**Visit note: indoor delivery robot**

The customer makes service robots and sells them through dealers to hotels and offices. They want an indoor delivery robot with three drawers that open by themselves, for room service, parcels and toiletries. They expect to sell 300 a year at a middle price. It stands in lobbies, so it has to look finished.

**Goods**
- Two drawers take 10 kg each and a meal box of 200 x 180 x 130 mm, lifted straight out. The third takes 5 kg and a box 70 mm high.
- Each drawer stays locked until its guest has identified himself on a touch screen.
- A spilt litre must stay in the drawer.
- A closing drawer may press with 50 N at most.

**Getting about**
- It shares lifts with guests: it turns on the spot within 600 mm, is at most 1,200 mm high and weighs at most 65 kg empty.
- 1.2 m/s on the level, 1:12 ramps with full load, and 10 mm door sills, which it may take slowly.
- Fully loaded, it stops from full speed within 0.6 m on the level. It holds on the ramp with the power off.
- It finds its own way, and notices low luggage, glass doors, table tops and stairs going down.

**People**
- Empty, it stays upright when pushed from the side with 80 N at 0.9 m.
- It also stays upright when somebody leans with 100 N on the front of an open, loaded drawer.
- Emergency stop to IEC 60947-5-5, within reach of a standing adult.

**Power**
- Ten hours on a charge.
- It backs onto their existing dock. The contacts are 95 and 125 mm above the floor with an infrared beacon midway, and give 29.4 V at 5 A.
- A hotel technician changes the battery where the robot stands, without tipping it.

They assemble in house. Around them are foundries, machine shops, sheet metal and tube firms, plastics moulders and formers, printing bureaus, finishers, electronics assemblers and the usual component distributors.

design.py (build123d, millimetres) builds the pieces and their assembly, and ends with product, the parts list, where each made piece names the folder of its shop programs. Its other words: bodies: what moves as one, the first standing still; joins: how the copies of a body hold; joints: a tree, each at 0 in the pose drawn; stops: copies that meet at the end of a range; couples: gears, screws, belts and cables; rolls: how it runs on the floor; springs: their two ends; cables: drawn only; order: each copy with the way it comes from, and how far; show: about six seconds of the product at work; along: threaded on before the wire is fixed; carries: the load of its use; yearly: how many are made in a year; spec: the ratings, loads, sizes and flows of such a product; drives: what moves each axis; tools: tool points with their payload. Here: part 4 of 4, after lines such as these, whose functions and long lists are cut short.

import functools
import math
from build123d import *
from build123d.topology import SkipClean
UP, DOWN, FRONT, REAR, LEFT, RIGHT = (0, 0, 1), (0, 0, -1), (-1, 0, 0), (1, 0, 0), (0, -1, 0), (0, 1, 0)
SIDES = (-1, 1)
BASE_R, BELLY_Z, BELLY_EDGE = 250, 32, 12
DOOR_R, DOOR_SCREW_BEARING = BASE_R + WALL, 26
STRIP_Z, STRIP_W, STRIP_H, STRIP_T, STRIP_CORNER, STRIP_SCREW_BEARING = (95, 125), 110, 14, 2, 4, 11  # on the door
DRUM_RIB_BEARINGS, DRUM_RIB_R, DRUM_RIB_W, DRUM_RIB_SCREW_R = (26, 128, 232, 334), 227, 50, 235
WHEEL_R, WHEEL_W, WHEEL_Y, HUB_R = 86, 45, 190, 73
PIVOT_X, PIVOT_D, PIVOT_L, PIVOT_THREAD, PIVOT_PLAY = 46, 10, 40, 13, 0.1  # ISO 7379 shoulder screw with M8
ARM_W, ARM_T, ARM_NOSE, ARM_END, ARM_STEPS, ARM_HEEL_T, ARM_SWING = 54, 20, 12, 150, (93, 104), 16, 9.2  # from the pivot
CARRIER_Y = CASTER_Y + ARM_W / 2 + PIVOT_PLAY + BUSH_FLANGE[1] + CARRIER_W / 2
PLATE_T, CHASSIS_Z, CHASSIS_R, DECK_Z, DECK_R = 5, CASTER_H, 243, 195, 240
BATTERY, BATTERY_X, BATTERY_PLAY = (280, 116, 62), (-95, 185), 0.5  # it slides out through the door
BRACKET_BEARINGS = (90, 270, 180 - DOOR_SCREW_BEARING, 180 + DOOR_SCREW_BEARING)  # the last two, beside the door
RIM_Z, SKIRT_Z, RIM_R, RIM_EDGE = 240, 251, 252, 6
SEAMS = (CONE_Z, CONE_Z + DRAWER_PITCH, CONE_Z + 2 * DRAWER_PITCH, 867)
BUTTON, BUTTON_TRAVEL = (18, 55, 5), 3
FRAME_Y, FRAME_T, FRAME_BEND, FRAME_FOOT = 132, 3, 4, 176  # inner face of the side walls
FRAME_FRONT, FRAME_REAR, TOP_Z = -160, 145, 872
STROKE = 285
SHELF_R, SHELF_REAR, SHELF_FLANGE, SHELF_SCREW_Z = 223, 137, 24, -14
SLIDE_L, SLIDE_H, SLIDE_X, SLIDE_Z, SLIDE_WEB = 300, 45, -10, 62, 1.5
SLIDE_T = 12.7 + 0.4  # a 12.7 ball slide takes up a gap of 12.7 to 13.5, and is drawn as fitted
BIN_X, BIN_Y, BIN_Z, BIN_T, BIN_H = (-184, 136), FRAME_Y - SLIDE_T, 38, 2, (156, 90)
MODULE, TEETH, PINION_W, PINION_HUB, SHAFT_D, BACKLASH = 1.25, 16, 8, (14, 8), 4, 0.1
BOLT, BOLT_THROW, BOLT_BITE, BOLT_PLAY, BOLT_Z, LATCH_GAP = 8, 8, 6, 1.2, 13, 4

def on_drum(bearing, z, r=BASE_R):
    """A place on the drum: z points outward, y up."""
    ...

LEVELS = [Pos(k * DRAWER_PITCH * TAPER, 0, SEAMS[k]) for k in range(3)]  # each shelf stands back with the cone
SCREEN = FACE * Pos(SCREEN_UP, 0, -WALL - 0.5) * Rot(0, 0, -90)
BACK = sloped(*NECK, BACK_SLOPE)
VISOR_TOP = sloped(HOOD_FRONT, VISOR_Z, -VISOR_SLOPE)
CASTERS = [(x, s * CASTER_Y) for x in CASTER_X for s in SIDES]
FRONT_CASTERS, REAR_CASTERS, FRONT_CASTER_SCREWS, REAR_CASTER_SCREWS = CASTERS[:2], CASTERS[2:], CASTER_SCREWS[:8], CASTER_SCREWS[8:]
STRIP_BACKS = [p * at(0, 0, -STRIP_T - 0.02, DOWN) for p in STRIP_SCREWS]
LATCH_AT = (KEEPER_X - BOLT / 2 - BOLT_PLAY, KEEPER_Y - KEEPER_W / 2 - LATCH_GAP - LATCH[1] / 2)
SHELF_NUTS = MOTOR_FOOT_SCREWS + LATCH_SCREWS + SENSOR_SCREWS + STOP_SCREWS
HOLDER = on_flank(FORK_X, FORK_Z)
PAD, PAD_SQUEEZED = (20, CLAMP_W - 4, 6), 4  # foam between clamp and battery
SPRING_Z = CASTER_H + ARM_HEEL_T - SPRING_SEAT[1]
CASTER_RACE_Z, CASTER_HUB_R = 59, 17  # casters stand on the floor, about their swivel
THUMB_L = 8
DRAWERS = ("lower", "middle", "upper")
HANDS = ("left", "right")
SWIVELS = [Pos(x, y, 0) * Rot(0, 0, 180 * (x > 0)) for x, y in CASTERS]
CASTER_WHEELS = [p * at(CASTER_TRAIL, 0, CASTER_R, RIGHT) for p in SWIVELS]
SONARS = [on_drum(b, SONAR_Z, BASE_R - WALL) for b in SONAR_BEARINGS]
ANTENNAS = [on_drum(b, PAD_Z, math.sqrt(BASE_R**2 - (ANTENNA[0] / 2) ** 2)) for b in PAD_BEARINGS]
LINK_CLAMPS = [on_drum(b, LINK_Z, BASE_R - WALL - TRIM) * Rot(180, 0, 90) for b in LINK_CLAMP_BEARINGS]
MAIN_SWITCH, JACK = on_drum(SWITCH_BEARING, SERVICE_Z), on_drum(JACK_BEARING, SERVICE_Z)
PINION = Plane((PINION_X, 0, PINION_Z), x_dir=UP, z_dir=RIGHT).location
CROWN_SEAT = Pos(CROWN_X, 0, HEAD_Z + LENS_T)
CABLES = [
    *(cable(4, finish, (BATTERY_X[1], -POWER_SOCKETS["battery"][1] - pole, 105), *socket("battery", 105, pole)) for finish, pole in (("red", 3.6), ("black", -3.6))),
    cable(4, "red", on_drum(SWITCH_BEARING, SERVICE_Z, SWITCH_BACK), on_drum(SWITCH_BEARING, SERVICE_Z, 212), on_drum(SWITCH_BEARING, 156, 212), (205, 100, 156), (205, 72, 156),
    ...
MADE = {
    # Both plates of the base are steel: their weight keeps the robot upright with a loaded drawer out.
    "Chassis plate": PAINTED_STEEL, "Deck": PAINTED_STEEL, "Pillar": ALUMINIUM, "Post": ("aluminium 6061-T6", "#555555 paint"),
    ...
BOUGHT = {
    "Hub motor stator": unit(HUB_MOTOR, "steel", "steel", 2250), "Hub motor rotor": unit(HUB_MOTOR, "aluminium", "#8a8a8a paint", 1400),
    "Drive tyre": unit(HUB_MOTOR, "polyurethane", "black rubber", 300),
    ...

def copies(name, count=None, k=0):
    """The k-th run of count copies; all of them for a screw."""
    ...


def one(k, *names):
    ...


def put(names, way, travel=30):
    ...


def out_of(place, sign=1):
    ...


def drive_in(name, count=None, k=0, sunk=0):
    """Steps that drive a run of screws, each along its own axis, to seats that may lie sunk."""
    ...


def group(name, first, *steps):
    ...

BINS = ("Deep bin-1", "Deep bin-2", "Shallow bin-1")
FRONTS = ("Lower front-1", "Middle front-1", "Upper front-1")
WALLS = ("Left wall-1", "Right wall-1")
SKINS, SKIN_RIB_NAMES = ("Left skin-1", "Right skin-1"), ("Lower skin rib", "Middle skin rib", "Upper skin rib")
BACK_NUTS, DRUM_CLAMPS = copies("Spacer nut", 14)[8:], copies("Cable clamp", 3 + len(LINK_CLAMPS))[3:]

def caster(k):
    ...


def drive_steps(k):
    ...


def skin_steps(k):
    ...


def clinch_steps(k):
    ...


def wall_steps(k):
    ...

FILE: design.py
def drawer_steps(k):
    name, terminator = DRAWERS[k], [put("Bus terminator-1", UP)] if DRAWERS[k] == DRAWERS[-1] else []
    feet = [] if k else drive_in("Foot screw")  # the first shelf spaces the walls before their feet are tightened
    return [
        group(f"{name} drive", f"Motor bracket-{k + 1}", put(one(k, "Gearmotor", "Gearmotor shaft"), RIGHT), *drive_in("Motor screw, thread lock", 2, k),
              put(f"Pinion-{k + 1}", LEFT, 20), put(f"Set screw, thread lock-{k + 1}", UP, 8)),
        group(f"{name} shelf", f"Shelf-{k + 1}", *clinch_steps(k), put(copies("Drawer board standoff", 4, k) + copies("Shelf nut", len(SHELF_NUTS), k), DOWN, 10),
              put(f"@{name} drive", UP), put(one(k, "Latch body", "Latch bolt"), UP), *drive_in("Unit screw", 4, k),
              put(copies("End switch", 2, k) + copies("End stop", 2, k), UP), *drive_in("Stop screw", 8, k),
              *(put(buffer, way, 10) for buffer, way in zip(copies("Buffer", 2, k), (REAR, FRONT))),
              put(f"Drawer board-{k + 1}", UP), *drive_in("Drawer board screw", 4, k), *terminator),
        put(f"@{name} shelf", REAR, 2 * SHELF_R), *drive_in("Frame screw", 4, k), *feet,
        group(f"{name} front", FRONTS[k], put(one(k, "Lower rib", "Upper rib"), REAR, 60)),
        group(f"{name} bin", BINS[k], *(put(copies("Bin nut", 2, 2 * k + i), (0, -s, 0), 5) for i, s in enumerate(SIDES)),
              put(one(k, "Rack", "Keeper"), DOWN), *drive_in("Bin floor screw, thread lock", 5, k), put(f"@{name} front", FRONT), *drive_in("Rib screw", 4, k),
              put(f"Drip tray-{k + 1}", UP, BIN_H[0])),
        put(f"@{name} bin", UP, TOP_Z - SEAMS[k]), *drive_in("Bin screw, thread lock", 4, k, SLIDE_T + FRAME_T)]


ORDER = [
    {"put": ["Chassis plate-1"]}, *(put(caster(k), DOWN) for k in range(2)), *drive_in("Caster screw, thread lock"),
    put(copies("Cliff sensor", 4), DOWN), *drive_in("Cliff sensor screw"), put(copies("Belly spacer", 4), DOWN, 10),
    group("camera", "Camera bracket-1", put("Front camera-1", FRONT), *drive_in("Camera screw")), put("@camera", DOWN), *drive_in("Camera bracket screw"),
    put(copies("Droop stop", 2), UP, 10), *drive_steps(0), *drive_steps(1), *drive_in("Carrier screw, thread lock"),
    put(copies("Pillar", 4), UP), *drive_in("Chassis screw"), put("Battery strap-1", UP, 40), *drive_in("Strap screw"), put("Computer-1", UP), *drive_in("Computer screw"),
    group("drum", "Drum-1",
          *(step for k, p in enumerate(ANTENNAS) for step in (put(f"Antenna cover-{k + 1}", out_of(p)), put(f"Antenna-{k + 1}", out_of(p, -1)))), put("Camera window-1", REAR),
          *(put(name, out_of(p, -1)) for k, p in enumerate(SONARS) for name in one(k, "Sonar holder", "Sonar")),
          *(put(name, out_of(p), 10) for name, p in zip(DRUM_CLAMPS, LINK_CLAMPS)),
          *(put(f"{name}-{k + 1}", out_of(on_drum(b, 0), -1)) for name, bearings in (("Drum rib", DRUM_RIB_BEARINGS), ("Drum bracket", BRACKET_BEARINGS))
            for k, b in enumerate(bearings)), *drive_in("Drum screw"),
          put("Main switch-1", out_of(MAIN_SWITCH)), put("Charging jack-1", out_of(JACK)), put("Jack nut-1", out_of(JACK, -1), 15), put("Hatch-1", FRONT)),
    put("@drum", UP, 160), *drive_in("Drum rib screw"), put(copies("Wheel spring", 2), UP, 120),  # the leads of drum and chassis are plugged from above now
    group("lidar", "Lidar cradle-1", put("Lidar-1", UP), *drive_in("Lidar screw")),
    group("deck", "Deck-1", put(copies("Lid standoff", 4), DOWN, 12), put(copies("Power board standoff", 5), UP, 15), put(copies("Post", 4), UP), *drive_in("Post screw"),
          put("@lidar", DOWN, 45), *drive_in("Cradle screw"), put("Converter-1", DOWN), *drive_in("Converter screw"), put("Power board-1", DOWN), *drive_in("Power board screw"),
          put(copies("Cable post", 2) + copies("Spring guide", 2), DOWN, 10), *drive_in("Guide screw"), put(copies("Bump stop", 2), DOWN, 12), put("Lamp strip-1", UP)),
    put("@deck", UP, 150), *drive_in("Deck screw"), *drive_in("Bracket screw"),  # the power board's plugs go in through the door's opening
    put("Light ring-1", UP, 60), put("Base lid-1", UP, 45), *drive_in("Lid screw"), put("Belly-1", DOWN, 50), *drive_in("Belly screw"),
    group("skirt", "Front skirt-1", put(copies("Skirt gusset", 2), REAR, 60)),
    group("floor", "Cabinet floor-1", put("Skirt rim-1", DOWN), *drive_in("Rim screw"), put("@skirt", UP), *drive_in("Gusset screw")), put("@floor", UP),
    *wall_steps(0), *wall_steps(1), *drawer_steps(0), put(copies("Cable sleeve", 2), UP, 60), *drawer_steps(1), *drawer_steps(2),
    group("back", "Back wall-1", *clinch_steps(4), put(BACK_NUTS, FRONT, 5), put(copies("Cover spacer", 6), REAR, 10), put(copies("Cable clamp", 3), REAR, 10)),
    put("@back", REAR, 40), *drive_in("Frame screw", 4, 4),
    group("screen", "Screen bracket-1", put("Touch screen-1", out_of(SCREEN)), *drive_in("Screen screw")),
    group("band", "Front band-1", put("Band rib-1", REAR, 60)),
    group("top", "Top plate-1", *clinch_steps(3), put(copies("Speaker nut", 4) + copies("Mount nut", 2), DOWN, 5), put(copies("Speaker", 2), UP), *drive_in("Speaker screw"),
          put("@screen", UP), *drive_in("Mount screw"), put("@band", FRONT, 80), *drive_in("Band screw")),
    put("@top", UP), *drive_in("Frame screw", 4, 3),
    group("hood", "Hood-1", put(copies("Guard rail", 2), out_of(BACK)), *drive_in("Rail screw"), put(copies("Holder fork", 2), out_of(HOLDER)),
          put("Holder backing-1", out_of(HOLDER, -1)), *drive_in("Fork screw"),
          put("Holder plate-1", out_of(HOLDER)), *drive_in("Fork plate screw"), put("Crown lens-1", UP), put("Crown-1", UP), put(copies("Crown lamp", 2), DOWN, 10),
          put(["Stop switch-1", "Emergency stop button-1"], UP, 35), put("Stop switch nut-1", DOWN, 20)),
    put("@hood", UP, 330), *drive_in("Hood screw"),
    *skin_steps(0), *skin_steps(1), *drive_in("Side plate screw"),
    group("window", "Sensor window-1", put("Depth camera-1", out_of(VISOR_TOP, -1), 10)), put("@window", FRONT, 80),
    put("Rear cover-1", REAR, 100), *drive_in("Cover screw"),
    # The battery goes in last, the way it is changed
    group("battery", "Battery-1", put("Battery pad-1", UP, 10)), put("@battery", REAR, BASE_R - BATTERY_X[0] + 5),
    {"put": ["Battery clamp-1"], "path": [[0, 0, PAD[2] - PAD_SQUEEZED + 1], [100, 0, 0]]}, {"put": copies("Thumb screw", 2), "path": [[0, 0, THUMB_L + 1], [60, 0, 0]]},
    group("door", "Service door-1", put("Dock window-1", FRONT), put("Dock sensor-1", FRONT), put(copies("Charging strip", 2), REAR), *drive_in("Strip screw"),
          *(put(f"{name}-{k + 1}", out_of(p), 10) for name in ("Strip sleeve", "Strip washer") for k, p in enumerate(STRIP_BACKS)),
          *(put(f"Strip nut-{k + 1}", out_of(p), 10) for k, p in enumerate(STRIP_BACKS * 2))),
    put("@door", REAR, 40), *drive_in("Door screw"),
]

BODIES, JOINTS, STOPS = {"frame": ["Chassis plate-1"], "stop button": ["Emergency stop button-1"]}, [], []
for k, (hand, s) in enumerate(zip(HANDS, SIDES)):
    BODIES[f"{hand} wheel"] = one(k, "Hub motor rotor", "Drive tyre")
    BODIES[f"{hand} caster arm"] = [*one(k, "Caster arm", "Pivot screw, thread lock"), f"Caster plate-{k + 3}", *copies("Arm screw, thread lock", 4, k)]
    JOINTS += [{"name": f"{hand} wheel", "type": "hinge", "on": "frame", "moves": f"{hand} wheel", "at": [0, s * WHEEL_Y, WHEEL_R], "axis": LEFT},
               {"name": f"{hand} suspension", "type": "hinge", "on": "frame", "moves": f"{hand} caster arm", "at": [PIVOT_X, s * CARRIER_Y, WHEEL_R], "axis": LEFT,
                "range": [0, ARM_SWING]}]
    STOPS += [{"joint": f"{hand} suspension", "at": end, "between": one(k, "Caster arm", stop)} for end, stop in ((0, "Droop stop"), (ARM_SWING, "Bump stop"))]
for k, (swivel, wheel) in enumerate(zip(SWIVELS, CASTER_WHEELS)):
    BODIES[f"caster fork {k + 1}"], BODIES[f"caster wheel {k + 1}"] = one(k, "Caster fork"), one(k, "Caster hub", "Caster tyre")
    JOINTS += [{"name": f"caster swivel {k + 1}", "type": "hinge", "on": "frame" if k < 2 else f"{HANDS[k - 2]} caster arm", "moves": f"caster fork {k + 1}",
                "at": [*CASTERS[k], CASTER_RACE_Z], "axis": UP},
               {"name": f"caster wheel {k + 1}", "type": "hinge", "on": f"caster fork {k + 1}", "moves": f"caster wheel {k + 1}", "at": wheel.position, "axis": LEFT}]
for k, (name, p) in enumerate(zip(DRAWERS, LEVELS)):
    BODIES[f"{name} drawer"] = [BINS[k], FRONTS[k], *one(k, "Lower rib", "Upper rib", "Rack", "Keeper", "Drip tray"), *copies("Slide runner", 2, k), *copies("Bin nut", 4, k),
                                *copies("Bin screw, thread lock", 4, k), *copies("Rib screw", 4, k), *copies("Bin floor screw, thread lock", 5, k)]
    BODIES[f"{name} pinion"], BODIES[f"{name} bolt"] = one(k, "Pinion", "Gearmotor shaft", "Set screw, thread lock"), one(k, "Latch bolt")
    JOINTS += [{"name": f"{name} drawer", "type": "slide", "on": "frame", "moves": f"{name} drawer", "at": (p * Pos(0, 0, SLIDE_Z)).position, "axis": FRONT,
                "range": [0, STROKE], "after": {f"{name} latch": BOLT_THROW}},
               {"name": f"{name} pinion", "type": "hinge", "on": "frame", "moves": f"{name} pinion", "at": (p * PINION).position, "axis": LEFT},
               {"name": f"{name} latch", "type": "slide", "on": "frame", "moves": f"{name} bolt", "at": (p * Pos(*LATCH_AT, BOLT_Z)).position, "axis": LEFT,
                "range": [0, BOLT_THROW]}]
    STOPS += [{"joint": f"{name} drawer", "at": end, "between": [f"Keeper-{k + 1}", buffer]} for end, buffer in zip((STROKE, 0), copies("Buffer", 2, k))]
    STOPS += [{"joint": f"{name} latch", "at": end, "between": one(k, "Latch bolt", "Latch body")} for end in (0, BOLT_THROW)]
JOINTS += [{"name": "stop button", "type": "slide", "on": "frame", "moves": "stop button", "at": CROWN_SEAT.position, "axis": DOWN, "range": [0, BUTTON_TRAVEL],
            "holds_by": ["Emergency stop button-1", "Stop switch-1"]}]
STOPS += [{"joint": "stop button", "at": end, "between": ["Emergency stop button-1", "Stop switch-1"]} for end in (0, BUTTON_TRAVEL)]

JOINS = [
    *([name, f"Wheel carrier-{k + 1}", "press"] for k in range(2) for name in copies("Pivot bush", 2, k)),
    *([f"Drip tray-{k + 1}", name, "rests"] for k, name in enumerate(BINS)),
    *([name, "Deck-1", "press"] for name in copies("Lid standoff", 4) + copies("Power board standoff", 5)),
    *([name, BINS[k], "press"] for k in range(3) for name in copies("Bin nut", 4, k)),
    *([name, WALLS[k], "press"] for k in range(2) for name in copies("Hood standoff", 2, k)),
    *([name, f"Shelf-{k + 1}", "press"] for k in range(3) for name in copies("Drawer board standoff", 4, k)),
    *([name, plate, "press"] for k, plate in enumerate([*copies("Shelf", 3), "Top plate-1", "Back wall-1"]) for name in copies("Clinch nut", 4, k)),
    *([name, WALLS[k], "press"] for k in range(2) for name in copies("Slide nut", 6, k) + copies("Spacer nut", 4, k)),
    *([name, "Back wall-1", "press"] for name in BACK_NUTS), *([name, "Top plate-1", "press"] for name in copies("Speaker nut", 4) + copies("Mount nut", 2)),
    *([name, f"Shelf-{k + 1}", "press"] for k in range(3) for name in copies("Shelf nut", len(SHELF_NUTS), k)),
    # Pushed in by hand
    *([f"Cable sleeve-{k + 1}", name, "press"] for k in range(2) for name in ("Deck-1", f"Post-{k + 3}", "Cabinet floor-1", WALLS[k])),
    *([name, "Right wall-1", "snap"] for name in copies("Grommet", 3)), ["Hatch-1", "Drum-1", "snap"], ["Main switch-1", "Drum-1", "snap"],
    # Self-adhesive parts
    ["Battery pad-1", "Battery-1", "glue"], ["Lamp strip-1", "Deck-1", "glue"], ["Bus terminator-1", "Shelf-3", "glue"],
    *([*one(k, "Antenna", "Antenna cover"), "glue"] for k in range(2)), *([*one(k, "Buffer", "End stop"), "glue"] for k in range(6)),
    *([name, "Back wall-1", "glue"] for name in copies("Cable clamp", 3)), *([name, "Drum-1", "glue"] for name in DRUM_CLAMPS),
    *([name, "Chassis plate-1", "glue"] for name in copies("Droop stop", 2)),
    # ABS and acrylic, with methacrylate adhesive
    *([name, "Drum-1", "glue"] for name in ["Light ring-1", "Camera window-1", *copies("Antenna cover", 2), *copies("Sonar holder", 6), *copies("Drum rib", 4)]),
    ["Dock window-1", "Service door-1", "glue"], *([rib, SKINS[k], "glue"] for k in range(2) for rib in one(k, *SKIN_RIB_NAMES)),
    *([name, "Front skirt-1", "glue"] for name in copies("Skirt gusset", 2)),
    *([rib, FRONTS[k], "glue"] for k in range(3) for rib in one(k, "Lower rib", "Upper rib")),
    ["Front skirt-1", "Skirt rim-1", "glue"], ["Band rib-1", "Front band-1", "glue"], ["Crown-1", "Crown lens-1", "glue"],
    # Sensors, lamps and polycarbonate, with neutral silicone that is cut to change them
    *([*one(k, "Sonar", "Sonar holder"), "glue"] for k in range(6)), ["Dock sensor-1", "Dock window-1", "glue"],
    ["Sensor window-1", "Front band-1", "glue"], ["Depth camera-1", "Sensor window-1", "glue"],
    ["Crown lens-1", "Hood-1", "glue"], *([name, "Hood-1", "glue"] for name in copies("Crown lamp", 2)),
]

DRAWER_LOAD = (10, 10, 5)
TRAYS = [(p * Pos(sum(BIN_X) / 2, 0, BIN_Z + BIN_T)).position for p in LEVELS]

product = {
    "name": "Indoor delivery robot",
    "yearly": 300,
    "pieces": {**{name: {"folder": name.lower().replace(" ", "_"), "material": material, "finish": finish} for name, (material, finish) in MADE.items()}, **BOUGHT},
    "bodies": BODIES,
    "joins": JOINS,
    "joints": JOINTS,
    "stops": STOPS,
    "couples": [{"follows": f"{name} pinion", "drive": f"{name} drawer", "ratio": 360 / (math.pi * MODULE * TEETH), "between": one(k, "Pinion", "Rack")}
                for k, name in enumerate(DRAWERS)],
    "springs": [{"copy": f"Wheel spring-{k + 1}", "from": [f"{hand} caster arm", [x, y, SPRING_Z]], "to": ["frame", [x, y, DECK_Z]]}
                for k, (hand, (x, y)) in enumerate(zip(HANDS, REAR_CASTERS))],
    "rolls": {"along": FRONT, "wheels": [*([f"{hand} wheel", f"Drive tyre-{k + 1}"] for k, hand in enumerate(HANDS)),
                                         *([f"caster wheel {k + 1}", f"Caster tyre-{k + 1}"] for k in range(4))]},
    "drives": [
        *({"joint": f"{hand} wheel", "by": one(k, "Hub motor stator", "Hub motor rotor"), "rated": 7, "peak": 18, "speed": 800, "brake": True}
          for k, hand in enumerate(HANDS)),
        *({"joint": f"{name} drawer", "by": one(k, "Gearmotor", "Gearmotor shaft"), "rated": 30, "peak": 40, "speed": 84} for k, name in enumerate(DRAWERS)),
        *({"joint": f"{name} latch", "by": one(k, "Latch body", "Latch bolt"), "rated": 4, "peak": 6, "speed": 100} for k, name in enumerate(DRAWERS))],
    "tools": [{"on": name, "at": point, "payload_kg": kg} for name, point, kg in zip(BINS, TRAYS, DRAWER_LOAD)],
    "carries": [{"on": [name], "newtons": 10 * kg} for name, kg in zip(BINS, DRAWER_LOAD)],
    # Supply rails
    #   Battery 24 V, 25 Ah, to the power board's 30 A fuse. Strips and jack charge it there at 29.4 V, 5 A, through diodes, with the main switch on or off;
    #     the computer senses both, and a plug in the jack holds the drive rail off.
    #   Switched rail 24 V, 5 A, through the main switch: the converter, and behind a 2 A fuse the lamp strip and both contacts of the stop button.
    #   Drive rail 24 V, 27 A, behind two relays in series, each with its coil on one contact of the stop button. The computer closes the first,
    #     waits until 10 ohm have charged the rail, and closes the second; it checks both for welding, and after a stop only a reset on the screen closes them.
    #     It feeds each hub motor through a 15 A fuse (7.5 A rated, 12 A drawn at most; driver and encoder inside; power, CAN and brake in one cable
    #     through the axle), and the drawer bus (3 A).
    #   Brakes 24 V, 2 x 0.4 A to lift them, then a third of that: through the stop button and a transistor, so that a stop, a blown fuse or switching off
    #     lets their springs close them. 2 x 6 N m stop the loaded robot from 1.2 m/s in 0.54 m, and hold twice the pull of a 1:12 ramp.
    #   Drawer bus 24 V with CAN, up the right rear post and from board to board. Each drawer board drives its gearmotor (0.32 A limit, about 40 N;
    #     encoder in the same cable) and its latch (0.25 A), and reads its two end switches. What the gearmotor generates in a drawer that is
    #     moved by hand goes into a 30 V suppressor on the bridge's rail; controller, switches and latch are fed through a diode of their own.
    #   Logic rail 12 V, 5 A, from the converter: the computer, and through the loom in the left rear post the screen, which feeds the
    #     depth camera, the speakers and the crown lamps (5 V, with 150 ohm in each lead).
    #   Sensor rail 5 V, 2 A, from the computer: lidar, front camera, four cliff sensors, and the chain of six sonars that ends at the dock sensor.
    #   Lamp strip 24 V, 0.25 A, switched on the power board. Nothing has a fan.
    # The front camera sees the floor, and what stands or hangs over it. At sills, and where it sees no floor, the robot creeps at 0.1 m/s,
    # from which the cliff sensors stop it before a caster drops. It starts at 0.5 m/s2, on a ramp at a tenth of that, and backs only onto its dock.
    "cables": CABLES,
    "order": ORDER,
    # The controller lets out one drawer at a time, and only while the robot stands: three loaded drawers out at once would tip it on a slope.
    "show": [
        {"move": {"roll": 600}, "seconds": 1.2}, {"light": True, "seconds": 0.2},
        *({"move": {f"{name} {joint}": to}, "seconds": seconds} for name in DRAWERS
          for joint, to, seconds in (("latch", BOLT_THROW, 0.1), ("drawer", STROKE, 0.7), ("drawer", 0, 0.6), ("latch", 0, 0.1))),
        {"move": {"roll": 0}, "seconds": 1}],
    "spec": {"size": [RIM_R + DOOR_R + STRIP_T, 2 * RIM_R, 1089], "grams": 50000, "volts": 24, "watts": 45, "run_hours": 10},
}
